Visit note: full-sheet router gantry for home and small workshops

The customer sells self-build machine kits to makerspaces, furniture makers and schools. It wants a do-it-yourself CNC router gantry that runs on the owner's own wooden table. Expected volume is 1,000 kits a year. Parts should cost us about $450 a kit without the router. Owners repair these machines for years, so shaped parts must be available one at a time.

What it has to do:
- Cut through full sheets, 1,219 x 2,438 mm and up to 18 mm thick, and trim all four edges. The cutter must lift at least 80 mm above the table to clear clamps.
- Carry the owner's trim router: 65 mm barrel, 120 V, 710 W, 6.35 mm collet. With dust shoe and 63 mm hose it counts as 2.3 kg.
- Move at 150 mm/s along and across the sheet and 20 mm/s up and down, and drive a heavy cut of 58 N at the cutter.

Where it lives:
- The table is flat plywood with a spoilboard. It has no machined faces or true edges.
- Table and machine together get 3.4 x 1.8 m of floor.
- The shop is dusty and reaches 30 °C. There is one 120 V, 15 A outlet.
- The table is also used for assembly work. The gantry must come off in under five minutes with hand tools and weigh no more than 15 kg, so that two people lift it easily.

Safety: one stop button must cut the router and every drive. After a stop or a power cut, nothing may start again until somebody presses start.

Buyers assemble it themselves with hand tools and no measuring equipment beyond a tape and a square.

# The design

**What moves over a sheet this size**

The floor settles the first choice. A table that carries the sheet under a fixed bridge needs twice the sheet's length, 4.9 m, and I have 3.4 m. So the sheet lies still and the gantry travels. To trim both ends with a 6.35 mm cutter I need 2,438 + 6.35 = 2,444 mm; I take 2,445 mm. Across the sheet, 1,408 mm tubes less a 160 mm carriage leave 1,248 mm.

For the lift I can slide the router on the carriage or raise the whole beam. A fixed beam has to clear 80 mm of clamps, so in the deepest cut the cutter hangs 80 mm lower. The beam's two tubes stand 120 mm apart in height. With 58 N acting 63 mm below the lower one, that tube takes 58 x 183 / 120 = 88 N sideways. With 80 mm more overhang it takes 127 N. I raise the beam at both ends. That costs a second motor, but each end can then be levelled by itself.

**Guiding on a table that isn't true**

Two long profile rails would want a straight bed and eat much of the $450. Instead, one 30 mm steel tube snaps into ten clips along the left edge. Two pairs of 608 bearings straddle it at 45 degrees. On the right, two more 608s roll on the plywood, free to wander sideways, so the owner has no second track to set parallel. The router stands between the front and rear wheels.

The price is that only weight holds the gantry down. With the carriage at the far right, the left wheels carry about 4.7 kg, or 46 N. A 45-degree pair resists no more side force than its load, and a heavy cut across the sheet pushes with 58 N. The right wheels must hold the other 12 N by their grip on the wood, 0.15 of the 80 N they carry there. I expect that, but it needs a test. If they slip, the gantry climbs off with the cutter turning, so the pairs must sit lower, clear of the clips: at 60 degrees from the tube's top, weight alone holds 46 x tan 60° = 80 N. There the wheels' edges pass just 0.5 mm over the clips' lips, to be checked on printed ones. The left wheel blocks have to be worked out anew for this: their flanks turn by 15 degrees, and the axles' nuts need other ways in.

**The beam**

Two galvanised conduits, 30 x 1.5 mm, run through seven triangular braces that clamp them by slits and M5 screws. One tube has I = π/64 x (30⁴ − 27⁴) = 13,700 mm⁴. At mid-span the 88 N bends the lower tube by FL³/48EI = 1.8 mm if its ends can turn. The upper tube moves 0.6 mm the other way, so the cutter shifts about 3 mm; with ends held rigidly it is a quarter of that, 0.8 mm. A 25 mm tube has 56% of the stiffness, so I stay at 30.

Even so, this is the machine's soft spot. Sheet strut plates over the braces are the cure, and the machine can cut them itself as its first job. Every brace has the screw holes for them. I have yet to draw the plates and to work out their stiffness and weight. Until then four printed lattice struts square the two end bays, and the four middle bays stay open.

Eight 608s carry the carriage: two V pairs on top of the upper tube and two under the lower one. The hood is slit along its length, and two M5 screws close it to set the preload. This wears on plain conduit, but it can be adjusted. How long a tube lasts needs a test.

**Force at each axis**

A screw can't drive the long axis. An 8 mm screw 2.6 m long whips at roughly 100 rpm, and 150 mm/s on an 8 mm lead needs 1,125. Belts it is: GT2, 10 mm wide, on 16 teeth, 32 mm a turn. A NEMA 17 motor of 0.59 N m at 2 A, run at 1.1 A, gives 325 N mm x 2π / 32 = 64 N.

- Across the sheet one motor has 64 N for 58 N. That leaves 6 N for friction and acceleration, so heavy cuts run at steady speed. But 0.59 N m is holding torque and a turning motor gives less, so the belts need stronger motors that heat their seats no more: a larger frame, in larger seats. Their size, their seats and a winding that suits the drivers' 1.4 A have still to be worked out. The carriage may widen for its own by 1,248 - 1,219 - 6 = 23 mm, the travel to spare.
- Along the sheet each side has its own motor. With the carriage at one end, that side's belt takes 92% of the cut, 53 N.
- For the lift, a single-start Tr8 x 2 screw at a low 20% efficiency gives 325 x 2π / 2 x 0.2 = 204 N. The worst end lifts half the 5 kg beam and 93% of 4 kg of carriage, router and hose: 25 + 36 = 61 N.

A four-start Tr8 x 8 screw would turn at a quarter of the speed, but its steep lead back-drives: after a stop the beam would sink while the cutter still coasts, and could land on a hand. The single-start thread's slope, 2 / (7π) = 0.09, should hold by friction. That is to be tested with the router coasting, along with 20 mm/s at 600 rpm. A firm ledge ends the travel below. Each end runs on two 150 mm miniature rails. The long block is 45.4 mm, so 100 mm of travel leaves 4.6 mm.

**Heat in the motor seats**

There are 29 different plastic shapes. Moulds for all of them, spread over 1,000 kits a year, would swallow the cost aim, and owners couldn't get single spares. They are filament prints, and the shapes follow from that: flat faces to print on, nut traps that open upward in the braces, and roofs of 45 degrees over the larger sideways holes.

Most are PLA. A motor at 1.1 A gives off 2 x 1.1² x 1.4 Ω = 3.4 W, and I estimate 60 °C at the seats of the long axis in a 25 °C shop, 65 °C in a 30 °C one. PLA creeps there. The side plates, front wheel blocks and carriage motor mount are therefore PETG, good to about 70 °C. The drivers can hold 1.4 A, but heat rises by (1.4/1.1)² = 1.6, which would bring the seats to nearly 90 °C. The setting stays at 1.1 A.

Apart from the sawn tubes, the two end plates are the only metal parts I have made: 5 mm aluminium, laser cut, then drilled and countersunk. They join the beam to the rail blocks, and the carriage runs up against them, so every screw head has to lie flush.

**Belts, leads and cords**

Each belt end is folded back tooth into tooth, sits in a 2.3 mm slot where the teeth can't part, and has a screw through its eye. The idlers' axles are held at both ends.

A drag chain adds cost and moving mass. The carriage's leads and the router cord share a 13 mm conduit that rolls on trays behind the beam. The router cord and the 24 V lead then hang beside the table, 30 to 40 mm beyond its edge. Nothing guides them there, and a passer-by can snag a mains cord. With the gantry at its home end each has 2.4 m of slack, a loop 1.2 m deep. A trough along that edge must carry both, within the 0.2 m of floor width left. How they fold in it without a kink, and how it is fixed to an untrue edge, has still to be worked out.

Mains power passes through a bought no-volt-release station, which feeds both the router and the 24 V supply. With all five motors at the drivers' limit the supply gives 51 W of its 60.

**Building it and lifting it off**

Clips and tube go on the table first. The braces are spaced on the tubes and clamped; the carriage slides on and gets its belt; then each side is built with its motors, rails and wheels, and bolted to the beam. The two long belts are threaded once the gantry stands on its table. Five switches home the axes, and each side homes by itself, which squares the gantry to its two far stops.

To lift it off, the owner pulls two cord connectors and takes out the four belt-end screws.

**Check against the brief**

- Sheet size and edge trimming: met, 1,248 x 2,445 mm between the stops. The home switch trips 0.7 mm early, which is less than a trimming cut takes off the sheet. A tape can err by more, so the far stops must go a few millimetres wide; the guide tube runs on 11 mm past where the last wheel touches it.
- 18 mm thickness: met. The cutter reaches 2 mm into the spoilboard, and the collet nut then clears the sheet by 2.7 mm. The 22 mm flutes end 2 mm above the sheet's top on that pass, so chips can get out; 19 mm ones would end 1 mm below it.
- Lift: met, the tip reaches 98 mm.
- Router, hose and 2.3 kg: met, with a 65 mm seat, a 63 mm port and 61 N of lift asked from 204 N.
- 58 N cut: not met across the sheet with these motors, to be tested along it. Along the sheet a belt has 64 N for 53 N, but across it only 6 N is left for the friction of the preloaded bearings. At the far right weight alone holds the gantry against only 46 of the 58 N until its left wheels sit lower; the rest hangs on the right wheels' grip, to be tested. The beam is soft at mid-span until its strut plates are on.
- 150 and 20 mm/s: to be tested, since motor torque falls with speed.
- Untrue table: met on the right by the free wheels; on the left, the kit needs a way to line up ten clips without a true edge. The cutter still follows any unevenness in the top. Beyond its 2 mm of overcut it leaves the sheet uncut, so the machine must first plane its spoilboard.
- Floor: met, about 3.0 x 1.6 m with the hanging cords.
- 30 °C shop: to be tested at the motor seats and on the router's barrel, whose clamps are PLA and must be PETG if it gets as warm.
- Dust: to be tested. The bearings are sealed and the rail blocks wiped; the belts and tubes are open. The controller's fan blows in shop air, so its grille needs a filter.
- Outlet: met by the machine, 770 W or 6.4 A, about 7 A with losses. That leaves 8 A for a dust extractor; the customer must be asked what owners use.
- Gantry mass: to be checked with the stronger motors, which may add 2 kg between them. Now it is 13 kg by estimate, of the machine's 16.5 kg; the rest stays on the table. 13 + 2 = 15 kg is the whole limit, so the strut plates' weight must be saved elsewhere.
- Five minutes to remove: to be tested.
- Stop and restart: met by the station.
- Single spares: met for the printed shapes and the laser-cut end plates, as neither needs moulds.
- Assembly with hand tools, tape and square: to be tested. The clinch nuts come pressed in, and homing squares the gantry as well as the owner has set its two far stops.
- $450 at 1,000 kits a year: not costed. Before release I need the parts' prices and the print hours for that number. Conduit, prints in place of moulds, and plywood as a running surface all serve it.

I won't release the model below yet: it still lacks the lower wheels and the trough, which keep people safe, and the stronger motors and strut plates that the cut needs.

design.py (build123d, millimetres) builds the pieces and their assembly, and ends with product, the parts list, where each made piece names the folder of its shop programs. Its other words: bodies: what moves as one, the first standing still; joins: how the copies of a body hold; joints: a tree, each at 0 in the pose drawn; stops: copies that meet at the end of a range; couples: gears, screws, belts and cables; followers: pushed along until they touch; cables: drawn only; order: each copy with the way it comes from, and how far; show: about six seconds of the product at work; stands: false if it is held, hung or bolted down; mounted: what a wall, door or bench holds; bends: pressed aside as the other moves; edge: stands at a table's edge; digs: goes into the ground; yearly: how many are made in a year; spec: the ratings, loads, sizes and flows of such a product; drives: what moves each axis; tools: tool points with their payload. Part 1 of 4:

FILE: design.py
"""Sheet router: a printed gantry on two steel tubes, with its guide tube, belts and controller."""

import functools
import math
from collections import defaultdict, namedtuple

from build123d import *


X, Y, Z = Vector(1, 0, 0), Vector(0, 1, 0), Vector(0, 0, 1)
CUT = Mode.SUBTRACT
SIDES = {"Left": -1, "Right": 1}

# ---------------------------------------------------------------- standard parts
CLEAR = {2: 2.4, 3: 3.4, 5: 5.5, 8: 8.4}  # clearance holes
SINK = {2: 5, 5: 10.5, 8: 20.6}  # counterbores, with room for the driver or socket
PITCH = {3: 0.5, 4: 0.7}
NUT = {2: (4, 1.6, 1.6), 5: (8, 4.7, 6.2), 8: (13, 6.8, 9.2)}  # ISO 4032 for M2, else ISO 7040: across flats, hexagon's height, whole height
NUT_PLAY, LEAD_IN, DRIVER_WAY = 0.3, 0.6, 7
WASHER_BORE, WASHER_D, WASHER_T = 3.2, 9, 0.8  # ISO 7093 M3
PAN_HEAD = {2: (4, 1.6), 2.9: (5.5, 2.4), 3: (5.6, 2.4), 3.5: (6.6, 2.9), 5: (9.5, 3.7)}
SUNK_HEAD = {3: 6.72, 4: 8, 5: 11.2}  # ISO 10642 and wood screws, 90 degrees
PILOT = {2.9: 2.3, 3.5: 2.8}  # for thread-forming screws
CLINCH_SHANK, CLINCH_BODY = 6.4, 8.7
BEARING_BORE, BEARING_RING, BEARING_D, BEARING_W = 8, 12.5, 22, 7  # 608
BEARING_GAP = 1  # round the outer ring in its pocket
MOTOR_SIDE, MOTOR_L, MOTOR_HOLES, MOTOR_PILOT, MOTOR_CORNER = 42.3, 48, 31, 22, 4.5  # NEMA 17
MOTOR_FRONT, MOTOR_REAR, MOTOR_TAPPED, MOTOR_LEADS = 8, 9, 4.5, 42.6
SHAFT_D, SHAFT_L, SHAFT_FLAT, SHAFT_FLAT_L = 5, 24, 2, 15
MOTOR_ROOM, DECK = 43.2, 6  # pocket for a motor, and the deck that it is screwed to
RAIL_L, RAIL_W, RAIL_H, RAIL_PITCH, RAIL_HOLES, RAIL_GRIP = 150, 12, 8, 25, 6, 3.5  # MGN12
BLOCK_L, BLOCK_W, BLOCK_H, BLOCK_HOLES, BLOCK_TAPPED = 45.4, 27, 13, 20, 3.5  # MGN12H
BELT_PITCH, BELT_W, BELT_BACK, BELT_TOOTH = 2, 10, 0.63, 0.75  # GT2
FOLD = 2 * BELT_BACK + BELT_TOOTH  # a belt's end, folded back tooth into tooth: it can't part in a slot under 2.7
FOLD_L, FOLD_TAPER, FOLD_PLAY, EYE_SCREW = 10, 5, 0.15, 2.9
EYE_R = EYE_SCREW / 2 + BELT_BACK + BELT_TOOTH
LOCK_Z = (-13.5, BELT_W / 2 + 0.4)  # foot and top of what holds a fold, from the belt's middle
TEETH, PULLEY_D, PULLEY_FLANGE, PULLEY_HUB, PULLEY_FACE = 16, 9.68, 13, 6, 11
PULLEY_AT = 8  # hub from the motor's face
BELT_DROP = PULLEY_AT + PULLEY_HUB + 1 + PULLEY_FACE / 2  # middle of the belt from the motor's face
IDLER_D, IDLER_FLANGE, IDLER_W, IDLER_SLEEVE = 12, 18, 14, 8
IDLER_SPREAD, IDLER_OFFSET = 9.5, 14  # idlers from the pulley, along and across the belt
IDLER_ROOF, IDLER_FLOOR, IDLER_GAP, PULLEY_ROOM = 3.7, 4.5, 1, 16  # what holds an idler's axle under its head and over its nut
BELT_OFFSET = IDLER_OFFSET + IDLER_D / 2  # belt's back from the pulley's axis
LEAD, LEADSCREW_D, LEADSCREW_L = 2, 8, 145  # Tr8 x 2, single start: should hold the beam by friction, to be tested
LEAD_NUT_FLANGE, LEAD_NUT_T, LEAD_NUT_BARREL, LEAD_NUT_L, LEAD_NUT_HOLES = 22, 3.5, 10.2, 15, 16
COUPLER_D, COUPLER_L = 19, 25
SWITCH_L, SWITCH_H, SWITCH_T, SWITCH_FOOT, SWITCH_HOLES = 19.8, 10.2, 6.4, 2.9, 9.5
SWITCH_HINGE, SWITCH_REACH, SWITCH_LIFT, SWITCH_SWING = (-8.6, 0, 7.6), 16, 12.5, 10.5
SWITCH_PRESSED = 8.4  # striker from the screw holes at the hard stop; each switch is set to trip 0.7 before it, and bears 0.8
SWITCH_SET, SWITCH_WALL = 1.2, 3  # its slots allow so much each way, for 0.8 of scatter in the switch and 0.2 in the print
FAN_SIDE, FAN_T, FAN_HOLES, FAN_BORE, FAN_HUB, FAN_RPM = 40, 10, 32, 37.4, 21, 6000
FAN_SINK, FAN_SUNK = 6, 3  # the counterbores in its corners
TIE_W, TIE_T, TIE_DEPTH, TIE_CORNER = 2.5, 1, 3, 1.4  # a cable tie, and how deep it passes under a surface
WIRE, MOTOR_LEAD, SUPPLY_LEAD, CORD, MAINS_CORD, CONDUIT = 1.2, 3, 4, 6, 8.4, 13
TIES = {"Harness tie": (CONDUIT, CONDUIT), "Cord tie": (10.6, 6.4), "Lead tie": (7.4, 5.6)}  # width and height of the bundle
HANK_L, HANK_W, HANK_PITCH, BAND_ROOM, BAND_W, BAND_T = 120, 45, 4, (22, 13), 12, 0.8  # a hank of spare leads, and the tape round its waist
HOLDING, MOTOR_AMPS, MOTOR_OHMS = 590, 2, 1.4  # a stepper's torque in N mm, at this current in each phase
RUN_AMPS, PEAK_AMPS, DRIVER_OHMS = 1.1, 1.4, 0.45  # the drivers' setting, the most that they hold, and their loss in a phase
SCREW_EFFICIENCY, SPINDLE_RPM, CUT_FORCE = 0.2, 30000, 58

# ---------------------------------------------------------------- beam
TUBE_D, TUBE_WALL, BEAM_HALF = 30, 1.5, 704
UPPER, LOWER = (0, 194), (15, 74)  # y and z of the tubes
BEAM_LEAN = math.atan2(LOWER[0] - UPPER[0], UPPER[1] - LOWER[1])
BRACE_T, END_BRACE_T, BRACE_PITCH, FINGER = 18, 20, 256, 3
BRACE_XS = [k * BRACE_PITCH for k in range(-2, 3)]
END_BRACE_X = BEAM_HALF - END_BRACE_T / 2
BRACE_FOOT, SHELF_Z = 71, 120
BRACE_BACK = [(-17, 190), (-13, 166), (-36, 138), (-54, SHELF_Z), (-82, SHELF_Z), (-97, 82), (-97, 77), (-93, BRACE_FOOT)]
BRACE_WINDOWS = [[(5, 101), (2, 141), (-9, 143), (-39, 113), (-20, 104)], [(-42, 90), (-44, 101), (-54, 111), (-71, 111), (-78, 90)]]
# An end brace's back is one hollow sweep from its neck to its knee: a tray's seat on the left, a raised pocket on the right
END_NECK, END_BEVEL, END_TIE_AT = (-13, 172), 2.5, {"Left": 0.8, "Right": 0.72}
END_SWEEP = {"Left": [END_NECK, (-34, 137), (-64, SHELF_Z)], "Right": [END_NECK, (-38, 140), (-74, 127)]}
END_KNEE, KNEE_R = {"Left": BRACE_BACK[4], "Right": (-91, 129)}, 7
POCKET_MOUTH, POCKET_Y, POCKET_Z, POCKET_SLANT = (13, 6), -80, 121, -25
FINGER_TOP, FINGER_ANGLE = 200, 185  # where the upper seat ends in front and behind, short of the bearings
SLIT, UPPER_SLIT_Y, LOWER_SLIT_Z = 1.6, 2, 82
UPPER_CLAMP, LOWER_CLAMP = (-7, 168), (-8, 75.5)  # seats of the clamp screws
END_BOLTS = [(-24, 138), (12, 130), (-30, 98)]  # end brace to end plate
CASE_BOLTS = [(-24, 138), (-47, 118)]
STRUT_T, STRUT_W, STRUT_BAR, STRUT_HOLES, STRUT_NOTCH = 4, 70, 7, 52, (22, 41)
STRUT_SPAN = END_BRACE_X - BRACE_XS[-1]
FRONT_STRUT_Z, BOTTOM_STRUT_Y = 122, -58
TRAY_T, TRAY_FRONT, TRAY_REAR, TRAY_RIM, TRAY_CORNER = 5, -64, -130, 4, 18
HOOK_W, HOOK_REAR, HOOK_TOP, HOOK_SCREW_Z = 13, -94, (-58, 175), 108
WIDE_TRAY, NARROW_TRAY, TRAY_HOLE = 98, 54, (-16, -98)
NOSE_Z, HOLDER_GUIDE = (108, 123), (14, 3.7)  # belt lugs of the end braces
CORD_Y, SUPPLY_LEAD_Y, WINDOW_FLOOR = -66, -71.2, BRACE_WINDOWS[1][0][1]  # where the cords leave the beam

# ---------------------------------------------------------------- side plates: x runs outward from the rails' seat
PLATE_T, END_PLATE_T = 33, 5
SEAT_X = BEAM_HALF + END_PLATE_T + BLOCK_H
PLATE_FOOT, PLATE_REAR, TOWER_FRONT = 38, -28, 94
HOUSING_Y, HOUSING_Z, HOUSING_X, WINDOW_TOP = (91, 151), (64, 135), -12, 122
HOUSING_BROW, HOUSING_BEVEL, HOUSING_FACET = 9, 3, (17, 122)  # its front top edge, the window's frame, and the x and z that its outer corner is cut to
WHEEL_TOP, WHEEL_BACK = 116, -40
# The towers' outline from the front round to the rear: at full size, and on the outer face, to which broad facets lean in
PLATE_CROWN = [(TOWER_FRONT, 189), (84, 199), (8, 211), (-18, 211), (-33, 199), (-44, 150), (WHEEL_BACK, WHEEL_TOP)]
OUTER_CROWN = [(TOWER_FRONT, HOUSING_Z[1]), (86, 181), (74, 189), (8, 203), (-13, 204), (-24, 195), (-33, 150), (-37, WHEEL_TOP)]
FACET_X, LIP_X, LIP_KNEE, BLOCK_WAY, RAIL_CAP = 13, -7, (-36, 180), 30, 2.5  # where the facets start; the rear lip runs out above its knee
RAIL_YS, RAIL_FOOT = (-9, 75), 46
BLOCK_Z = 72
RECESS_Y, RECESS_X, RECESS_CORNER = (10, 56), 26.5, 5
MOTOR_X = 9
Z_MOTOR_Y, Z_MOTOR_Z = sum(RAIL_YS) / 2, 104
Y_MOTOR_Y, Y_MOTOR_Z = 117, HOUSING_Z[0] + DECK
Y_BELT_X, Y_BELT_Z = MOTOR_X + BELT_OFFSET, Y_MOTOR_Z - BELT_DROP
BELT_WAY_X, BELT_WAY_Z = Y_BELT_X - 1, (Y_BELT_Z - 6, Y_BELT_Z + 6)
CHANNEL_X, CHANNEL_Z = (14, RECESS_X), (121, 131)  # the wires' mouth at the rear
GROOVE_X, GROOVE_SKIN, GROOVE_TIE_YS = 22.5, 3, (-6, 70)  # their groove in the outer face, and its wall to the leadscrew's recess
LEAD_WAY_X, LEAD_WAY, RISER_X, RISER_Y = (4, 14), 7, 26, (1, 8)  # the motors' leads
Z_TRAVEL = 100
Z_DOWN = RAIL_FOOT + BLOCK_L / 2 - BLOCK_Z
Z_UP = Z_DOWN + Z_TRAVEL
TAB_TOP = 72  # the end plate's tab meets the Z stop
END_PLATE = [(-23, 56), (108, 56), (108, TAB_TOP), (89, TAB_TOP), (89, 100), (58, 172), (-15, 172), (-38, 135), (-38, 90), (-23, 75)]
STUB_Y, STUB_Z, STUB_TIP, STUB_BOLTS = 19, (153, 172), 22, 11
STOP_T, STOP_X, STOP_TOP, STOP_HOOD, STOP_SCREWS = 7, (-31, 2), 196, 16, [(6, 146), (6, 162)]
Z_SWITCH_X = -20.5
REAR_FACE, FRONT_Y = -92, (138, 188)
REAR_SLOPE = [(WHEEL_BACK, WHEEL_TOP), (-55, 93), (-74, 76), (REAR_FACE, 58)]
REAR_AXLES, FRONT_AXLES = (-65, -81), (176, 160)  # outer and inner bearing of a V pair
REAR_WHEEL_Y, FRONT_WHEEL_Y, WHEEL_X, FORK_X, FORK_FOOT = -79, 173, 3, (-12, 18), 3
FORK_HEEL, FORK_TOE_R, REAR_R, SHELF_X = 28, 9, 12, 4  # the Y switch's shelf starts at this x; inboard of it a front block is rounded
POD_AXIS, POD_Y, POD_R, POD_NOSE_R, POD_SIDE = (-2, 36), 154, 32, 17, -31  # the left one: a pod over its inner bearing, widest at this y
BROW_R, BROW_EDGE_R = 24, 8  # the right one: a brow that rolls off into a slope
REAR_BOLTS, FRONT_BOLTS, FRONT_BOLT_Y, TAIL_BOLT_Y = [(18, 106), (18, 84)], (-3, 21), 145, 85
CRADLE_X, CRADLE_FOOT, TAIL_X, TAIL_END = 31, 29, 15, 77  # the front wheel block runs back under the Y motor
KEY_X, KEY_YS, KEY_L, KEY_H, KEY_PLAY = (4, 14), (96, 130.5), 7.5, 3, 0.15  # and is keyed into its deck
Y_SWITCH_X = 18

# ---------------------------------------------------------------- carriage: x from its middle
CARRIAGE_X, CORE_HALF = -452, 80
X_END = BEAM_HALF - CORE_HALF
CAVITY_R, CORE_INNER, CORE_FRONT, CORE_FOOT, CLAMP_SEAT, CLAMP_HALF = 20, 41.5, 72, 28, 58, 35
FRONT_ANGLE, REAR_ANGLE = 55, 135  # where the hood's bearings stand round the upper tube
HOOD_TOP, HOOD_R, HOOD_BROW, HOOD_SHOULDER = 38, 40.5, 22, 14  # from the tube: the flat top, both slopes and the rear edge; the blend at the rear
HOOD_FACETS = [(25, HOOD_R), (FRONT_ANGLE, HOOD_R), (90, HOOD_TOP), (REAR_ANGLE, HOOD_R), (REAR_ANGLE + 45, HOOD_R + 1)]
TOP_FRONT_XS, TOP_REAR_XS, PRELOAD_XS = (-35, 35), (-66, 66), (-53, 53)
LOW_FRONT_XS, LOW_REAR_XS = (-40, 40), (-64, 13)
HOOD_CHAMFER, HOOD_TIE_Y, TEARDROP_TIP, TEARDROP_R = 8, -5, 12, 2.5
PRELOAD_R, PRELOAD_SEAT, HOOD_HINGE, TOP_HEAD = 27, 18, 33, 9
TIE_SLOT_XS, TIE_SLOT_W, TIE_SLOT_T, TIE_SLOT_AT, TIE_SLOT_R = (-20, 20), 4.5, 2.2, (-25, 44), 22
X_MOTOR, X_MOTOR_Z = (58, 60), 136
X_BELT_Y, X_BELT_Z = X_MOTOR[1] - BELT_OFFSET, X_MOTOR_Z - BELT_DROP
MOUNT_HALF, MOUNT_T, MOUNT_SCREW_ZS = 9.5, 9, (86, 100)
X_SWITCH_Y, X_SWITCH_Z = 45, 85
TOOL_Y, ROUTER_D = 96, 65  # trim router
ROUTER_FOOT, ROUTER_BARREL, ROUTER_CAP_D, ROUTER_CAP_L, CUTTER_D, CUTTER_L = 48, 94, 77, 72, 6.35, 40
OVERCUT = 2  # into the table's spoilboard, at the bottom of the Z travel
CUTTER_TIP = -Z_DOWN - OVERCUT
COLLET_D, CORD_DROP = 7.8, 16
CLAMP_ZS, CLAMP_H, CLAMP_WALL, CLAMP_BOLT_X, EAR_X, EAR_HALF = (74, 132), 20, 7, 22, -46, 10
NUT_WINDOW = 10  # over each clamp's screw, where its nut goes into the core
SHOE_H, SHOE_WALL, PORT_Y, PORT_D, PORT_BORE, PORT_H = 14, 5, 76, 63, 56, 28  # takes 63 mm hose
SKIRT_T, SKIRT_H, SKIRT_SUNK = 1.5, 42, 4
HOLDER_L, HOLDER_X, HOLDER_OFFSET, HOLDER_WALL = 20, (-6.5, 13), 7.5, 4
X_HOLDER_X, BELT_BEND, POST_WRAP, LUG_FOLD_L = -678, 4, 175, 7

# ---------------------------------------------------------------- controller case: y runs forward, z from its floor
CASE_W, CASE_L, CASE_H, CASE_WALL, LID_T, CASE_POST = 128, 130, 33, 2.4, 3, 8
CASE_RIB, CASE_TILT = 8, 12
LID_HOOK_XS, LID_HOOK_W, LID_CATCH, LID_PLAY = (24, 104), 12, 1.5, 0.2
LEADS_Y, LEADS_Z, SADDLE_L = -14.5, 11.4, 8.5  # the sides' leads come in over a saddle
CASE = Location((BRACE_XS[-1] + BRACE_T / 2 + CASE_RIB, 9, 122), (CASE_TILT, 0, 0))
FAN_AT, OPENING_D, FAN_BOSS, GRILLE_FLANGE = (64, -30), 38, 6, 1.2
BOARD_W, BOARD_L, BOARD_T, BOARD_AT, BOARD_HOLES = 100, 80, 1.6, (64, -87, 8.5), (92, 72)
CARD_NOTCH_W, CARD_NOTCH_H, CARD_NOTCH_DEPTH = 22, 18, 8
MOTOR_SOCKETS = {name: (14 * k - 35, 30.5) for k, name in enumerate(("X", "Left Y", "Left Z", "Right Z", "Right Y", "Spare"))}
INPUT_SOCKETS = {"Left Y": (-36, -35), "Left Z": (-27, -35), "X": (-18, -35), "Probe": (13, -35), "Right Z": (45, -26), "Right Y": (45, -17), "Fan": (45, -6.75)}
FAN_WAYS = 3  # the third stays empty: it keeps the 24 V plug and the switches' plugs out of each other's sockets
POWER_SOCKET, CARD_SOCKET = (26, -34), (0, -31)
PLUG_PITCH, PLUG_T, PLUG_H, PLUG_PINS, SOCKET_WALL = 2.5, 4.1, 7.7, 0.5, 0.8  # JST XH; its pins lie off the middle

# ---------------------------------------------------------------- on the owner's table, whose top is z = 0; holes for 4 mm wood screws
GUIDE_Z, GUIDE_START = 19, -107
Y_TRAVEL, Y_BACK = 2445, -3
Y_END = Y_BACK + Y_TRAVEL
FAR_END = FRONT_Y[1] + Y_END
GUIDE_L = FAR_END - 1 - GUIDE_START  # cut for a full sheet
CLIPS, CLIP_START, CLIP_PITCH, CLIP_L, CLIP_WALL, CLIP_LIP, CLIP_FOOT = 10, 30, 285, 16, 2.4, 4, 28
ANCHOR_X, ANCHOR_L, ANCHOR_BASE, ANCHOR_FOOT, FOOT_T = (17, 43), 22, 40, 16, 5
TENSIONER_HALF, TENSIONER_L, TENSIONER_H, TENSIONER_WALL, TAKE_UP = 17, 40, 74, 8, 9
TABLE_EDGE = SEAT_X + ANCHOR_X[1] + 5
SUPPLY_AT, STOP_AT, PLUG_AT = (540, 2736), (310, 2750), (120, 2750)  # past the home end, where the gantry doesn't reach
COUPLING_X, OUTLET_Y = 690, 2784  # where the gantry's two cords are unplugged to lift it off
OUTLET_SIDE, OUTLET_L, OUTLET_CORNER, SLEEVE_D, SLEEVE_L = 26, 32, 6, 12, 14
BLADE_PITCH, BLADE_L, BLADE_T, BLADE_WS, CONTACT_PLAY = 12.7, 16, 1.5, (6.35, 7.9), 0.1  # NEMA 1-15, polarised
JACK_D, JACK_L, JACK_BARREL, JACK_PIN, JACK_DEPTH = 13, 34, 5.5, 2.5, 9.5  # DC barrel connector 5.5 x 2.5
SUPPLY_SIZE, SUPPLY_GRIP, SUPPLY_LUG = (52, 115, 32), 12, 12
STOP_BOX, STOP_BASE_H, STOP_BOX_H, STOP_WALL, GLAND_X, GLAND_L = (68, 120), 27, 53, 2.5, 14, 20
STOP_Y, STOP_RISE, STOP_TRAVEL, START_Y, START_TRAVEL = -26, 39, 5, 30, 3


# ================================================================ features
def seat(point, way=Z, across=None):
    """A place at point, with its z along way and its x along across."""
    return Location(Plane(Vector(point), x_dir=across, z_dir=way))


def way_of(place, local=Z):
    return (place * Location(local)).position - place.position


def block(x, y, z, mode=Mode.ADD, at=Location()):
    """A box between two values of x, y and z."""
    with Locations(at * Location((sum(x) / 2, sum(y) / 2, sum(z) / 2))):
        Box(abs(x[1] - x[0]), abs(y[1] - y[0]), abs(z[1] - z[0]), mode=mode)


def rod(at, d, start, end, mode=Mode.ADD):
    """A cylinder along the z of a place."""
    with Locations(at * Location((0, 0, (start + end) / 2))):
        Cylinder(d / 2, abs(end - start), mode=mode)


def hole(at, d, start, end, up=None):
    """A hole; one that lies flat on the printer, whose upward way is up, gets a roof of 45 degrees."""
    if up is None or abs(up.dot(way_of(at))) > 0.01:
        return rod(at, d, start, end, CUT)
    r, ridge = d / 2, 0.55 * d
    with BuildSketch(Plane(at.position, x_dir=up, z_dir=way_of(at)).offset(start)) as outline:
        with BuildLine():
            arc = CenterArc((0, 0), r, 45, 270)
            Polyline(arc @ 1, (ridge, ridge - r * math.sqrt(2)), (ridge, r * math.sqrt(2) - ridge), arc @ 0)
        make_face()
    extrude(outline.sketch, amount=end - start, dir=way_of(at), mode=CUT)


def lead_in(at, d):
    """A chamfer at the mouth of a bore that runs along the z of a place."""
    with Locations(at):
        Cone(d / 2 + LEAD_IN, d / 2, LEAD_IN, align=(Align.CENTER, Align.CENTER, Align.MIN), mode=CUT)


def bore(at, d, start, end):
    hole(at, d, start, end)
    lead_in(at * Location((0, 0, start)), d)
    lead_in(at * seat((0, 0, end), -Z), d)


def prism(plane, points, start, end, mode=Mode.ADD):
    """A polygon, extruded between two heights over its plane."""
    with BuildSketch(plane.offset(start)) as outline:
        Polygon(*points, align=None)
    extrude(outline.sketch, amount=end - start, dir=plane.z_dir, mode=mode)


def facet(corners, keep):
    """Slices off what lies beyond the plane through three corners, as seen from the point keep."""
    a, b, c = map(Vector, corners)
    out = (b - a).cross(c - a)
    split(bisect_by=Plane(a, z_dir=out if out.dot(Vector(keep) - a) < 0 else -out), keep=Keep.BOTTOM)


def turned(points):
    """A half section (radius, z), revolved about z."""
    with BuildSketch(Plane.XZ) as section:
        Polygon(*points, align=None)
    revolve(section.sketch, Axis.Z)


def handed(shape):
    with BuildPart() as part:
        add(shape)
        mirror(about=Plane.YZ, mode=Mode.REPLACE)
    return part.part


def polar(r, degrees, centre=(0, 0)):
    return centre[0] + r * math.cos(math.radians(degrees)), centre[1] + r * math.sin(math.radians(degrees))


def hexagon(flats):
    return [polar(flats / math.sqrt(3), 60 * k) for k in range(6)]


def square(pitch):
    return [(i * pitch / 2, j * pitch / 2) for i in (-1, 1) for j in (-1, 1)]


Bolt = namedtuple("Bolt", "at d length grip")  # at: under the head; grip: from there to the nut


def bolt_hole(bolt, sunk=0, pocket=0, trap=0, up=None):
    """Clearance hole; a counterbore; a hexagon pocket behind the nut, or a trap that it slides into along x."""
    at, flats, tall = bolt.at, NUT[bolt.d][0] + NUT_PLAY, NUT[bolt.d][2] + NUT_PLAY
    hole(at, CLEAR[bolt.d], 0, -bolt.length - 1, up)
    if sunk:
        hole(at, SINK[bolt.d], 0, sunk, up)
    if pocket:
        prism(Plane(at), hexagon(flats), -bolt.grip - pocket, -bolt.grip, CUT)
    if trap:
        block((-flats / math.sqrt(3), trap), (-flats / 2, flats / 2), (-bolt.grip - tall, -bolt.grip), CUT, at)


def countersink(at, d, depth):
    hole(at, d + 0.5, 0, -depth)
    with Locations(at):
        Cone(d / 2, SUNK_HEAD[d] / 2, (SUNK_HEAD[d] - d) / 2, align=(Align.CENTER, Align.CENTER, Align.MAX), mode=CUT)


def bearing_pocket(axle, reach, up=None):
    """Room for a 608 bearing, open along x, with a land on each side for its inner ring."""
    r, half = BEARING_D / 2 + BEARING_GAP, BEARING_W / 2
    with BuildPart() as room:
        rod(Location(), 2 * r, -half - BEARING_GAP, half + BEARING_GAP)
        block((0, reach), (-r, r), (-half - BEARING_GAP, half + BEARING_GAP))
        if up is not None:  # its roof on the printer rises at 45 degrees
            k = round(way_of(axle, Y).dot(up))
            prism(Plane.XY, [(0, 0), polar(r, k * 135), (r - r * math.sqrt(2), k * r), (0, k * r)], -half - BEARING_GAP, half + BEARING_GAP)
        for turn in (0, 180):
            with Locations(Location((0, 0, 0), (turn, 0, 0)) * Location((0, 0, half + BEARING_GAP / 2))):
                Cone(BEARING_RING / 2 - 0.5, BEARING_RING / 2 + 0.5, BEARING_GAP, mode=CUT)
    add(room.part.moved(axle), mode=CUT)


def switch_slot(bolt, sunk=0, trap=0, up=None):
    """A switch's screw in a slot along x; a slot for its head, or a channel in which its nut slides and can't turn."""
    at, flats, tall = bolt.at, NUT[bolt.d][0] + NUT_PLAY, NUT[bolt.d][2] + NUT_PLAY
    for d, depth in ((CLEAR[bolt.d], -bolt.length - 2), (SINK[bolt.d], sunk)):
        if depth:
            block((-SWITCH_SET, SWITCH_SET), (-d / 2, d / 2), (0, depth), CUT, at)
            for k in (-1, 1):
                hole(at * Location((k * SWITCH_SET, 0, 0)), d, 0, depth, up)
    if trap:
        block((-SWITCH_SET - flats / math.sqrt(3), trap), (-flats / 2, flats / 2), (-bolt.grip - tall, -bolt.grip), CUT, at)


def idler_lands(bolt):
    """The idler's sleeve stands between two lands, and its axle is held on both sides."""
    for turn in (0, 180):
        with Locations(idler_place(bolt) * Location((0, 0, 0), (turn, 0, 0)) * Location((0, 0, (IDLER_W + IDLER_GAP) / 2))):
            Cone(IDLER_SLEEVE / 2, IDLER_SLEEVE / 2 + IDLER_GAP, IDLER_GAP)


def motor_seat(at, up=None, flush=True):
    """NEMA 17 face: pilot bore and four M3 holes through the deck, countersunk where the idlers' roof lies against it."""
    hole(at, MOTOR_PILOT + 0.3, 0, DECK, up)
    lead_in(at, MOTOR_PILOT + 0.3)
    for spot in square(MOTOR_HOLES):
        if flush:
            countersink(at * Location((*spot, DECK)), 3, DECK)
        else:
            hole(at * Location(spot), CLEAR[3], 0, DECK)


def tie_band(name, thick):
    """The loop of a cable tie: x along a surface, y out of it, z along the cables."""
    wide, high = TIES[name]
    with BuildSketch() as band:
        with Locations((0, (high - TIE_DEPTH) / 2)):
            RectangleRounded(wide + 2 * thick, high + TIE_DEPTH + 2 * thick, TIE_CORNER + thick)
            RectangleRounded(wide, high + TIE_DEPTH, TIE_CORNER, mode=CUT)
    return band.sketch


def tie_tunnel(name, at):
    extrude(tie_band(name, TIE_T + 1).moved(at), amount=(TIE_W + 1) / 2, both=True, dir=way_of(at), mode=CUT)


def fold_outline(length, play=0):
    """A belt's folded end seen on edge: doubled along x from 0, then opening into an eye."""
    half, r, eye = FOLD / 2 + play, EYE_R + play, (length + FOLD_TAPER, 0)
    flank = [(0, half), (length, half), polar(r, 115, eye)]
    with BuildSketch() as outline:
        Polygon(*[(x, -y) for x, y in flank], *flank[::-1], align=None)
        with Locations(eye):
            Circle(r)
    return outline.sketch


def eye_seat(mouth, length=FOLD_L):
    return mouth * Location((length + FOLD_TAPER, 0, LOCK_Z[1]))


def belt_lock(mouth, length=FOLD_L):
    """The slot that keeps a fold in mesh, and the hole for the screw through its eye; the screw's washer shuts it in."""
    floor = -BELT_W / 2 - 0.2
    extrude(fold_outline(length, FOLD_PLAY).moved(mouth * Location((0, 0, floor))), amount=LOCK_Z[1] - floor, dir=way_of(mouth), mode=CUT)
    hole(eye_seat(mouth, length), PILOT[EYE_SCREW], 0, -20)


def roller(centre, degrees, x, turn):
    """The axle of a bearing that runs on a beam tube, so many degrees round it; its x points at the tube."""
    out, along = Vector(0, *polar(1, degrees)), Vector(0, *polar(1, degrees + 90 * turn))
    return seat(Vector(x, *centre) + out * (TUBE_D + BEARING_D) / 2, along, -out)


def through_bolt(axle, head, nut):
    """An M8 x 40 through a bearing, with its head and its nut so far from the bearing's middle."""
    return Bolt(axle * Location((0, 0, head)), 8, 40, head + nut)


def idler_axle(middle, across):
    return Bolt(seat(Vector(middle) + Z * (IDLER_W / 2 + IDLER_ROOF), Z, across), 5, 30, IDLER_ROOF + IDLER_W + IDLER_FLOOR)


def idler_place(bolt):
    return bolt.at * Location((0, 0, -IDLER_ROOF - IDLER_W / 2))


# ================================================================ where the screws and bearings sit
def front_y(z):
    """The braces' front face, which touches both tubes."""
    return LOWER[0] - (z - LOWER[1]) * math.tan(BEAM_LEAN) + TUBE_D / 2 / math.cos(BEAM_LEAN)


def tie_on(x, rear, front, share=0.5):
    """A cable tie on the slope between two corners (y, z), round cables that run along x."""
    a, b = Vector(x, *rear), Vector(x, *front)
    return seat(a + (b - a) * share, X, b - a)


FRONT_WAY = Vector(0, math.cos(BEAM_LEAN), math.sin(BEAM_LEAN))
STRUT_SEATS = [seat((0, front_y(FRONT_STRUT_Z), FRONT_STRUT_Z), FRONT_WAY, X), seat((0, BOTTOM_STRUT_Y, BRACE_FOOT), -Z, X)]
STRUT_BOLTS = [Bolt(at * Location((0, k * STRUT_HOLES / 2, STRUT_T)), 5, 20, STRUT_T + 5) for at in STRUT_SEATS for k in (-1, 1)]
TUBE_CLAMPS = [Bolt(seat((0, *UPPER_CLAMP), -Y, X), 5, 25, 15), Bolt(seat((0, *LOWER_CLAMP), -Z, X), 5, 20, 11.5)]
HOOK_SCREW = seat((0, HOOK_REAR, HOOK_SCREW_Z), -Y)
X_DRAW = Bolt(seat((-BEAM_HALF, X_BELT_Y + HOLDER_OFFSET, X_BELT_Z), -X, Z), 5, 40, X_HOLDER_X + HOLDER_WALL + BEAM_HALF)
CASE_FIXING = [Bolt(CASE.inverse() * seat((BRACE_XS[-1] - BRACE_T / 2, y, z), -X, Z), 5, 30, BRACE_T + 4) for y, z in CASE_BOLTS]
LID_SCREWS = [(x, CASE_POST / 2 + 1 - CASE_L) for x in (CASE_POST / 2 + 1, CASE_W - CASE_POST / 2 - 1)]
HOOD_TIE = seat((0, UPPER[0] + HOOD_TIE_Y, UPPER[1] + HOOD_TOP), -Y, X)
MOTOR_TIE = seat((X_MOTOR[0], *polar(HOOD_R, FRONT_ANGLE, UPPER)), Vector(0, *polar(1, FRONT_ANGLE + 90)), X)
HOOK_TIE = seat((0, -83, SHELF_Z + TRAY_T), X, Y)
CORD_TIE = seat((0, CORD_Y - 2.1, WINDOW_FLOOR), X, Y)
END_ARCS = {side: Edge.make_three_point_arc(*[(0, y, z) for y, z in sweep]) for side, sweep in END_SWEEP.items()}
BRACE_TIES = {side: seat(arc @ END_TIE_AT[side], X, -(arc % END_TIE_AT[side])) for side, arc in END_ARCS.items()}
TRAIL_TIE = tie_on(PLATE_T - 5, REAR_SLOPE[3], REAR_SLOPE[2], 0.7)
GROOVE_TIES = [seat((PLATE_T - TIE_T - TIES["Lead tie"][0] / 2, y, CHANNEL_Z[0]), Y, -X) for y in GROOVE_TIE_YS]
HANKS = {"Left": seat((-608, -53, 100), X, (0, -4, -3)), "Right": seat((727, -131, 88), (-1, -5, -4), (7, -3, 2))}
HOLDER_LOCK = seat((HOLDER_OFFSET + FOLD / 2, 0, -HOLDER_L), Y, Z)
LUG_POST = (END_BRACE_T / 2 - BELT_BEND, X_BELT_Y - BELT_BEND)
LUG_LOCK = Location((*polar(BELT_BEND - FOLD / 2, 90 - POST_WRAP, LUG_POST), X_BELT_Z), -POST_WRAP)
ANCHOR_LOCK = seat((Y_BELT_X + FOLD / 2, REAR_FACE + Y_BACK, Y_BELT_Z), Z, -Y)
SUPPLY, STATION, PLUG = [Location(spot, 90) for spot in (SUPPLY_AT, STOP_AT, PLUG_AT)]
OUTLET, JACK = seat((COUPLING_X, OUTLET_Y, OUTLET_SIDE / 2), -X, Y), seat((COUPLING_X, SUPPLY_AT[1], JACK_D / 2), X, Y)
LEAD_TIES = [seat((x, LEADS_Y, LEADS_Z), X, Y) for x in (2 * CASE_WALL, CASE_W - 2 * CASE_WALL)]

Z_MOTOR = seat((MOTOR_X, Z_MOTOR_Y, Z_MOTOR_Z), Z, -Y)
Y_MOTOR = seat((MOTOR_X, Y_MOTOR_Y, Y_MOTOR_Z), -Z, -Y)
RAILS = [seat((0, y, RAIL_FOOT + RAIL_L / 2), -X, Z) for y in RAIL_YS]
BLOCKS = [seat((0, y, BLOCK_Z), -X, Z) for y in RAIL_YS]
RAIL_SCREWS = [rail * Location(((k - (RAIL_HOLES - 1) / 2) * RAIL_PITCH, 0, RAIL_GRIP)) for rail in RAILS for k in range(RAIL_HOLES)]
BLOCK_SCREWS = [at * Location((*spot, BLOCK_H + END_PLATE_T)) for at in BLOCKS for spot in square(BLOCK_HOLES)]
STUB = Location((0, Z_MOTOR_Y, STUB_Z[0]))
STUB_FIXING = [Bolt(seat((-BLOCK_H - END_PLATE_T, Z_MOTOR_Y + k * STUB_BOLTS, sum(STUB_Z) / 2), -X, Z), 5, 20, END_PLATE_T + 5) for k in (-1, 1)]
LEAD_NUT = seat((MOTOR_X, Z_MOTOR_Y, STUB_Z[0]), Z, X)
LEAD_NUT_SCREWS = [seat((MOTOR_X + k * LEAD_NUT_HOLES / 2, Z_MOTOR_Y, STUB_Z[0] - LEAD_NUT_T), -Z) for k in (-1, 1)]
REAR_FIXING = [Bolt(seat((x, PLATE_REAR - 8, z), -Y, X), 5, 30, 16) for x, z in REAR_BOLTS]
FRONT_FIXING = [Bolt(seat((x, FRONT_BOLT_Y, HOUSING_Z[0] - 10), -Z, Y), 5, 25, 16) for x in FRONT_BOLTS]
TAIL_FIXING = Bolt(seat((FRONT_BOLTS[1], TAIL_BOLT_Y, CRADLE_FOOT), -Z, Y), 5, 25, 16)
STOP_FIXING = [seat((x, TOWER_FRONT + STOP_T, z), Y) for x, z in STOP_SCREWS]
Y_IDLERS = [idler_axle((MOTOR_X + IDLER_OFFSET, Y_MOTOR_Y + k * IDLER_SPREAD, Y_BELT_Z), X) for k in (-1, 1)]
Y_SWITCH = seat((Y_SWITCH_X, FRONT_Y[1] - SWITCH_PRESSED, HOUSING_Z[0] + SWITCH_T / 2), Y, X)
Z_SWITCH = seat((Z_SWITCH_X, TOWER_FRONT + STOP_T + SWITCH_T / 2, TAB_TOP + Z_UP + SWITCH_PRESSED), -Z, X)
Y_DRAW = Bolt(seat((0, TENSIONER_L, Y_BELT_Z), Y, Z), 5, 30, TENSIONER_WALL + TAKE_UP + HOLDER_WALL)
ANCHOR_SCREWS = [(sum(ANCHOR_X) / 2 + k * 6.5, REAR_FACE + Y_BACK - ANCHOR_BASE - ANCHOR_FOOT / 2, FOOT_T) for k in (-1, 1)]
TENSIONER_SCREWS = [(k * 9, TENSIONER_L + ANCHOR_FOOT / 2, FOOT_T) for k in (-1, 1)]
CLIP_SCREWS = [(k * (CLIP_FOOT - 5), 0, GUIDE_Z - TUBE_D / 2) for k in (-1, 1)]


def vee_axles(ys):
    """Two bearings astride the guide tube, an outer and an inner one; their z points at the bolt's head."""
    ways = [(Vector(k, 0, 1).normalized(), Vector(k, 0, -1).normalized()) for k in (1, -1)]
    return [seat(Vector(0, y, GUIDE_Z) + out * (TUBE_D + BEARING_D) / 2, head, out) for y, (out, head) in zip(ys, ways)]


def vee_rollers(ys):
    return [(axle, through_bolt(axle, BEARING_W / 2, 24)) for axle in vee_axles(ys)]


def table_rollers(y):
    axle = seat((WHEEL_X, y, BEARING_D / 2), X, -Z)
    return [(axle, through_bolt(axle * Location((0, 0, 0), 90), FORK_X[1] - WHEEL_X, WHEEL_X - FORK_X[0] - 3))]


def socket_turn(name):
    """The sockets along the board's right edge stand across the others."""
    return 90 * (INPUT_SOCKETS[name][0] > BOARD_W / 2 - 10)


def socket_kind(name):
    return "Fan" if name == "Fan" else "Switch"


def switch_bolts(switch, way, length, wall, through_wall=False):
    """Two M2 screws through a switch and its wall, with their heads toward way; their x points at the striker."""
    holes = [(switch * Location((k * SWITCH_HOLES / 2, 0, 0))).position for k in (-1, 1)]
    return [Bolt(seat(spot + way * (SWITCH_T / 2 + wall * through_wall), way, way_of(switch)), 2, length, SWITCH_T + wall) for spot in holes]


ROLLERS = {("Left", "rear"): vee_rollers(REAR_AXLES), ("Left", "front"): vee_rollers(FRONT_AXLES),
           ("Right", "rear"): table_rollers(REAR_WHEEL_Y), ("Right", "front"): table_rollers(FRONT_WHEEL_Y)}
TOP_FRONT = [(axle := roller(UPPER, FRONT_ANGLE, x, 1), through_bolt(axle * Location((0, 0, 0), 180), TOP_HEAD, 11)) for x in TOP_FRONT_XS]
TOP_REAR = [(axle := roller(UPPER, REAR_ANGLE, x, 1), through_bolt(axle, 19, 8.5)) for x in TOP_REAR_XS]
LOW_REAR = [(axle := roller(LOWER, 225, x, -1), through_bolt(axle, 7, 14)) for x in LOW_REAR_XS]
LOW_FRONT = [(axle := roller(LOWER, 315, x, -1), through_bolt(axle, 20, 9)) for x in LOW_FRONT_XS]
PRELOAD_PLANE = seat((0, *UPPER), Vector(0, *polar(1, FRONT_ANGLE + 90)), Vector(0, *polar(1, FRONT_ANGLE)))
PRELOAD = [Bolt(seat((PRELOAD_PLANE * Location((PRELOAD_R, 0, PRELOAD_SEAT))).position + X * x, way_of(PRELOAD_PLANE), X * x), 5, 25, 17) for x in PRELOAD_XS]
X_DRIVE = seat((*X_MOTOR, X_MOTOR_Z), -Z, Y)
X_IDLERS = [idler_axle((X_MOTOR[0] + k * IDLER_SPREAD, X_MOTOR[1] - IDLER_OFFSET, X_BELT_Z), -Y) for k in (-1, 1)]
X_SWITCH = seat((CORE_HALF - SWITCH_PRESSED, X_SWITCH_Y - SWITCH_T / 2, X_SWITCH_Z), X, Z)
MOUNT_SCREWS = [seat((X_MOTOR[0], CORE_FRONT + MOUNT_T, z), Y) for z in MOUNT_SCREW_ZS]
CLAMP_FIXING = [Bolt(seat((k * CLAMP_BOLT_X, CLAMP_SEAT + CLAMP_WALL - TOOL_Y, 0), Y, Z), 5, 25, 15) for k in (-1, 1)]
CORE_FIXING = [bolt._replace(at=Location((0, TOOL_Y, z)) * bolt.at) for z in CLAMP_ZS for bolt in CLAMP_FIXING]
X_SWITCH_FIXING = switch_bolts(X_SWITCH, Y, 12, SWITCH_WALL, through_wall=True)
Y_SWITCH_FIXING, Z_SWITCH_FIXING = switch_bolts(Y_SWITCH, Z, 12, SWITCH_WALL), switch_bolts(Z_SWITCH, Y, 16, STOP_T)
PINCH = Bolt(seat((EAR_X, EAR_HALF, 0), Y, Z), 5, 25, 2 * EAR_HALF - 3)


# ================================================================ made pieces: beam
def tube(length):
    with BuildPart() as part:
        with BuildSketch():
            Circle(TUBE_D / 2)
            Circle(TUBE_D / 2 - TUBE_WALL, mode=CUT)
        extrude(amount=length)
        chamfer(part.edges().filter_by(lambda edge: edge.geom_type == GeomType.CIRCLE and edge.radius > TUBE_D / 2 - 0.1), 0.3)
    return part.part


def make_beam_tube():
    return tube(2 * BEAM_HALF)


def make_guide_tube():
    return tube(GUIDE_L)


BRACE_FRONT = [(front_y(BRACE_FOOT), BRACE_FOOT), (front_y(UPPER[1]), UPPER[1])]


def brace_frame(blank, thickness):
    """The triangle that holds both tubes, with two slit seats and the nut traps of the struts."""
    half, ring = thickness / 2, TUBE_D / 2 + FINGER
    with BuildPart() as part:
        add(blank)
        mouth = [UPPER, (UPPER[0], FINGER_TOP), (2 * ring, FINGER_TOP), polar(3 * ring, 100, UPPER), polar(2 * ring, FINGER_ANGLE, UPPER)]
        prism(Plane.YZ, mouth, -half, half, CUT)
        block((-half, half), (LOWER[0] - 2 * ring, LOWER[0] + 2 * ring), (0, BRACE_FOOT), CUT)
        with BuildSketch(Plane.YZ) as windows:
            for window in BRACE_WINDOWS:
                Polygon(*window, align=None)
            fillet(windows.vertices(), 3)
        extrude(amount=half, both=True, mode=CUT)
        for centre in (UPPER, LOWER):
            bore(seat((0, *centre), X), TUBE_D, -half, half)
        block((-half, half), (UPPER_SLIT_Y - SLIT, UPPER_SLIT_Y), (BRACE_WINDOWS[0][1][1] - 4, UPPER[1]), CUT)
        block((-half, half), (LOWER_CLAMP[0] - 18, LOWER[0]), (LOWER_SLIT_Z - SLIT / 2, LOWER_SLIT_Z + SLIT / 2), CUT)
        for bolt in TUBE_CLAMPS:
            bolt_hole(bolt, sunk=12, trap=half, up=X)
        for bolt in STRUT_BOLTS:
            bolt_hole(bolt, trap=half, up=X)
    return part.part


def make_brace():
    with BuildPart() as blank:
        with BuildSketch(Plane.YZ):
            Polygon(*BRACE_BACK, *BRACE_FRONT, align=None)
            with Locations(UPPER, LOWER):
                Circle(TUBE_D / 2 + FINGER)
        extrude(amount=BRACE_T / 2, both=True)
        chamfer(blank.faces().filter_by(Axis.X).edges(), 0.8)
    with BuildPart() as part:
        add(brace_frame(blank.part, BRACE_T))
        hole(HOOK_SCREW, PILOT[3.5], 0, -20)
        for y, z in CASE_BOLTS:
            hole(seat((0, y, z), X), CLEAR[5], -BRACE_T, BRACE_T)
    return part.part


def end_blank(side):
    """An end brace before its holes: a swept back, bevelled on both sides."""
    sweep, knee = END_SWEEP[side], END_KNEE[side]
    with BuildPart() as part:
        with BuildSketch(Plane.YZ) as outline:
            with BuildLine():
                ThreePointArc(*sweep)
                Polyline(sweep[-1], knee, *BRACE_BACK[5:], *BRACE_FRONT, BRACE_BACK[0], END_NECK)
            make_face()
            if side == "Right":
                fillet(outline.vertices().sort_by_distance(knee)[0], KNEE_R)
        extrude(amount=END_BRACE_T / 2, both=True)
        chamfer([edge for edge in part.faces().filter_by(Axis.X).edges() if edge.center().Y < END_NECK[0] and edge.center().Z > BRACE_BACK[6][1]], END_BEVEL)
        for centre in (UPPER, LOWER):
            rod(seat((0, *centre), X), TUBE_D + 2 * FINGER, -END_BRACE_T / 2, END_BRACE_T / 2)
    return part.part


def end_brace(side):
    with BuildPart() as part:
        add(brace_frame(end_blank(side), END_BRACE_T))
        for y, z in END_BOLTS:
            hole(seat((0, y, z), X), CLEAR[5], -END_BRACE_T, END_BRACE_T)
        tie_tunnel("Lead tie", BRACE_TIES[side])
    return part.part


def make_left_end_brace():
    half, guide = END_BRACE_T / 2, X_BELT_Y + HOLDER_OFFSET - HOLDER_X[1] - 0.3
    with BuildPart() as part:
        add(end_brace("Left"))
        hole(HOOK_SCREW, PILOT[3.5], 0, -20)
        block((half, half + HOLDER_GUIDE[0]), (guide - HOLDER_GUIDE[1], guide), NOSE_Z)  # keeps the belt holder from turning
        block((-half, half), (front_y(NOSE_Z[1]) - 2, X_BELT_Y + HOLDER_OFFSET - HOLDER_X[0]), NOSE_Z)  # takes the belt's draw screw
        bolt_hole(X_DRAW._replace(at=Location((END_BRACE_X, 0, 0)) * X_DRAW.at))
    return part.part


def make_right_end_brace():
    half, corner = END_BRACE_T / 2, LUG_POST
    post, floor = BELT_BEND - BELT_BACK - BELT_TOOTH, X_BELT_Z - BELT_W / 2 - 0.2
    foot, top = (X_BELT_Z + z for z in LOCK_Z)
    outside = polar(BELT_BEND + FOLD_PLAY, 90 - POST_WRAP, corner)
    with BuildPart() as part:
        add(end_brace("Right"))
        # The knee's pocket opens upward and to the rear; the bar between its mouths takes a strap
        with BuildSketch(Plane.XY.offset(POCKET_Z - 2)):
            with Locations((0, POCKET_Y)):
                SlotOverall(*POCKET_MOUTH, rotation=POCKET_SLANT)
        extrude(amount=2 * KNEE_R, mode=CUT)
        with BuildSketch(Plane.XZ.offset(-POCKET_Y)):
            with Locations((0, POCKET_Z)):
                SlotOverall(*POCKET_MOUTH)
        extrude(amount=3 * KNEE_R, mode=CUT)
        block((-half, half), (front_y(top) - 2, corner[1]), (foot, top))  # the belt turns round a post on this lug and is locked behind it
        prism(Plane.XY, [corner, outside, (half, outside[1]), (half, corner[1])], floor, top, CUT)
        rod(seat((*corner, 0)), 2 * post, floor, top)
        prism(Plane.XY, [corner, polar(post, 120, corner), (corner[0] - 2 * post, corner[1])], floor, top)
        belt_lock(LUG_LOCK, LUG_FOLD_L)
        tie_tunnel("Cord tie", CORD_TIE)
    return part.part


def make_temporary_strut():
    """A lattice that squares an end bay until the machine has cut its long strut plates."""
    ends = (-STRUT_SPAN / 2 - BRACE_T / 2, STRUT_SPAN / 2 + BRACE_T / 2)
    wide, high = ends[1] - STRUT_NOTCH[0] - STRUT_BAR, STRUT_W / 2 - STRUT_BAR
    with BuildPart() as part:
        with BuildSketch():
            RectangleRounded(2 * ends[1], STRUT_W, 3)
            Rectangle(2 * wide, 2 * high, mode=CUT)
            for lean in (-1, 1):
                Rectangle(2 * math.hypot(wide, high), STRUT_BAR, rotation=lean * math.degrees(math.atan2(high, wide)))
            with Locations(*[(x, 0) for x in ends]):
                RectangleRounded(2 * STRUT_NOTCH[0], STRUT_NOTCH[1], 2, mode=CUT)  # clears the belt lugs
            with GridLocations(STRUT_SPAN, STRUT_HOLES, 2, 2):
                Circle(CLEAR[5] / 2, mode=CUT)
        extrude(amount=STRUT_T)
    return part.part


def hook():
    """Sits on a brace's shelf; its finger keeps the carriage's leads off the tubes."""
    (top_y, top_z), floor, knee, tip = HOOK_TOP, SHELF_Z + TRAY_T, BRACE_BACK[4], BRACE_BACK[5]
    tab_foot = HOOK_SCREW_Z - 6
    tab_y = knee[0] + (tip[0] - knee[0]) * (knee[1] - tab_foot) / (knee[1] - tip[1])
    outline = [(TRAY_FRONT, SHELF_Z), (top_y + 5, top_z - 3), (top_y + 5, top_z), (top_y, top_z), (TRAY_FRONT - 8, floor), (HOOK_REAR, floor), (HOOK_REAR, tab_foot), (tab_y, tab_foot), knee]
    with BuildPart() as part:
        prism(Plane.YZ, outline, -HOOK_W / 2, HOOK_W / 2)
        hole(HOOK_SCREW, 3.8, 0, -10)
    return part.part


def hook_tie_way(name):
    """Two slots through a hook's floor, and an open groove under it that the brace's shelf closes."""
    reach = TIES[name][0] / 2 + TIE_T + 1
    tie_tunnel(name, HOOK_TIE)
    block((-reach, reach), (-TRAY_T, -TIE_DEPTH), (-(TIE_W + 1) / 2, (TIE_W + 1) / 2), CUT, HOOK_TIE)


def make_cable_hook():
    with BuildPart() as part:
        add(hook())
        hook_tie_way("Cord tie")
    return part.part

def tray(width):
    right, left, floor = HOOK_W / 2, HOOK_W / 2 - width, SHELF_Z + TRAY_T
    with BuildPart() as part:
        with BuildSketch(Plane.XY.offset(SHELF_Z)) as outline:
            Polygon((right, TRAY_FRONT), (left + TRAY_CORNER, TRAY_FRONT), (left, TRAY_FRONT - TRAY_CORNER), (left, TRAY_REAR), (right, TRAY_REAR), align=None)
            fillet(outline.vertices().group_by(Axis.X)[0], 3)
        extrude(amount=TRAY_T, dir=Z)
        block((left + TRAY_CORNER, right), (TRAY_FRONT - 3, TRAY_FRONT), (floor, floor + TRAY_RIM))
        add(hook())
        hole(seat((*TRAY_HOLE, 0)), 4, SHELF_Z, floor)  # for a cable tie
    return part.part


def make_wide_tray():
    with BuildPart() as part:
        add(tray(WIDE_TRAY))
        hook_tie_way("Harness tie")
    return part.part


def make_narrow_tray():
    return tray(NARROW_TRAY)


def make_belt_holder():
    """Locks a belt's folded end."""
    with BuildPart() as part:
        block(HOLDER_X, LOCK_Z, (-HOLDER_L, 0))
        chamfer(part.edges().filter_by(Axis.Y), 0.8)
        bolt_hole(Bolt(seat((0, 0, 0), Z, Y), 5, HOLDER_L, HOLDER_WALL), trap=LOCK_Z[1], up=Y)
        belt_lock(HOLDER_LOCK)
    return part.part


def make_right_belt_holder():
    return handed(make_belt_holder())


# ================================================================ made pieces: sides
def towers():
    """The plate's upper body, faceted all round its crown."""
    lip = [*PLATE_CROWN[:3], LIP_KNEE, *PLATE_CROWN[-2:]]
    outlines = {LIP_X: lip, 0: PLATE_CROWN, FACET_X: PLATE_CROWN, PLATE_T: OUTER_CROWN}
    with BuildPart() as part:
        ConvexPolyhedron([(x, y, z) for x, outline in outlines.items() for y, z in [(TOWER_FRONT, WHEEL_TOP), *outline]])
    return part.part


def motor_housing():
    """Bevelled round its window, with a brow in front and its outer corner cut on a slant."""
    (rear, front), (foot, top), (x, z) = HOUSING_Y, HOUSING_Z, HOUSING_FACET
    middle = (0, Y_MOTOR_Y, Y_MOTOR_Z)
    with BuildPart() as part:
        prism(Plane.YZ, [(rear, foot), (front, foot), (front, top - HOUSING_BROW), (front - HOUSING_BROW, top), (rear, top)], HOUSING_X, PLATE_T)
        chamfer([edge for edge in part.faces().sort_by(Axis.X)[0].edges() if edge.center().Y > rear + 1 and edge.center().Z > foot + 1], HOUSING_BEVEL)
        facet([(PLATE_T, rear, top), (PLATE_T, front, z), (x, front, top)], middle)
        facet([(PLATE_T, front, foot), (PLATE_T, front - HOUSING_BROW, top), (x, front, top)], middle)
    return part.part
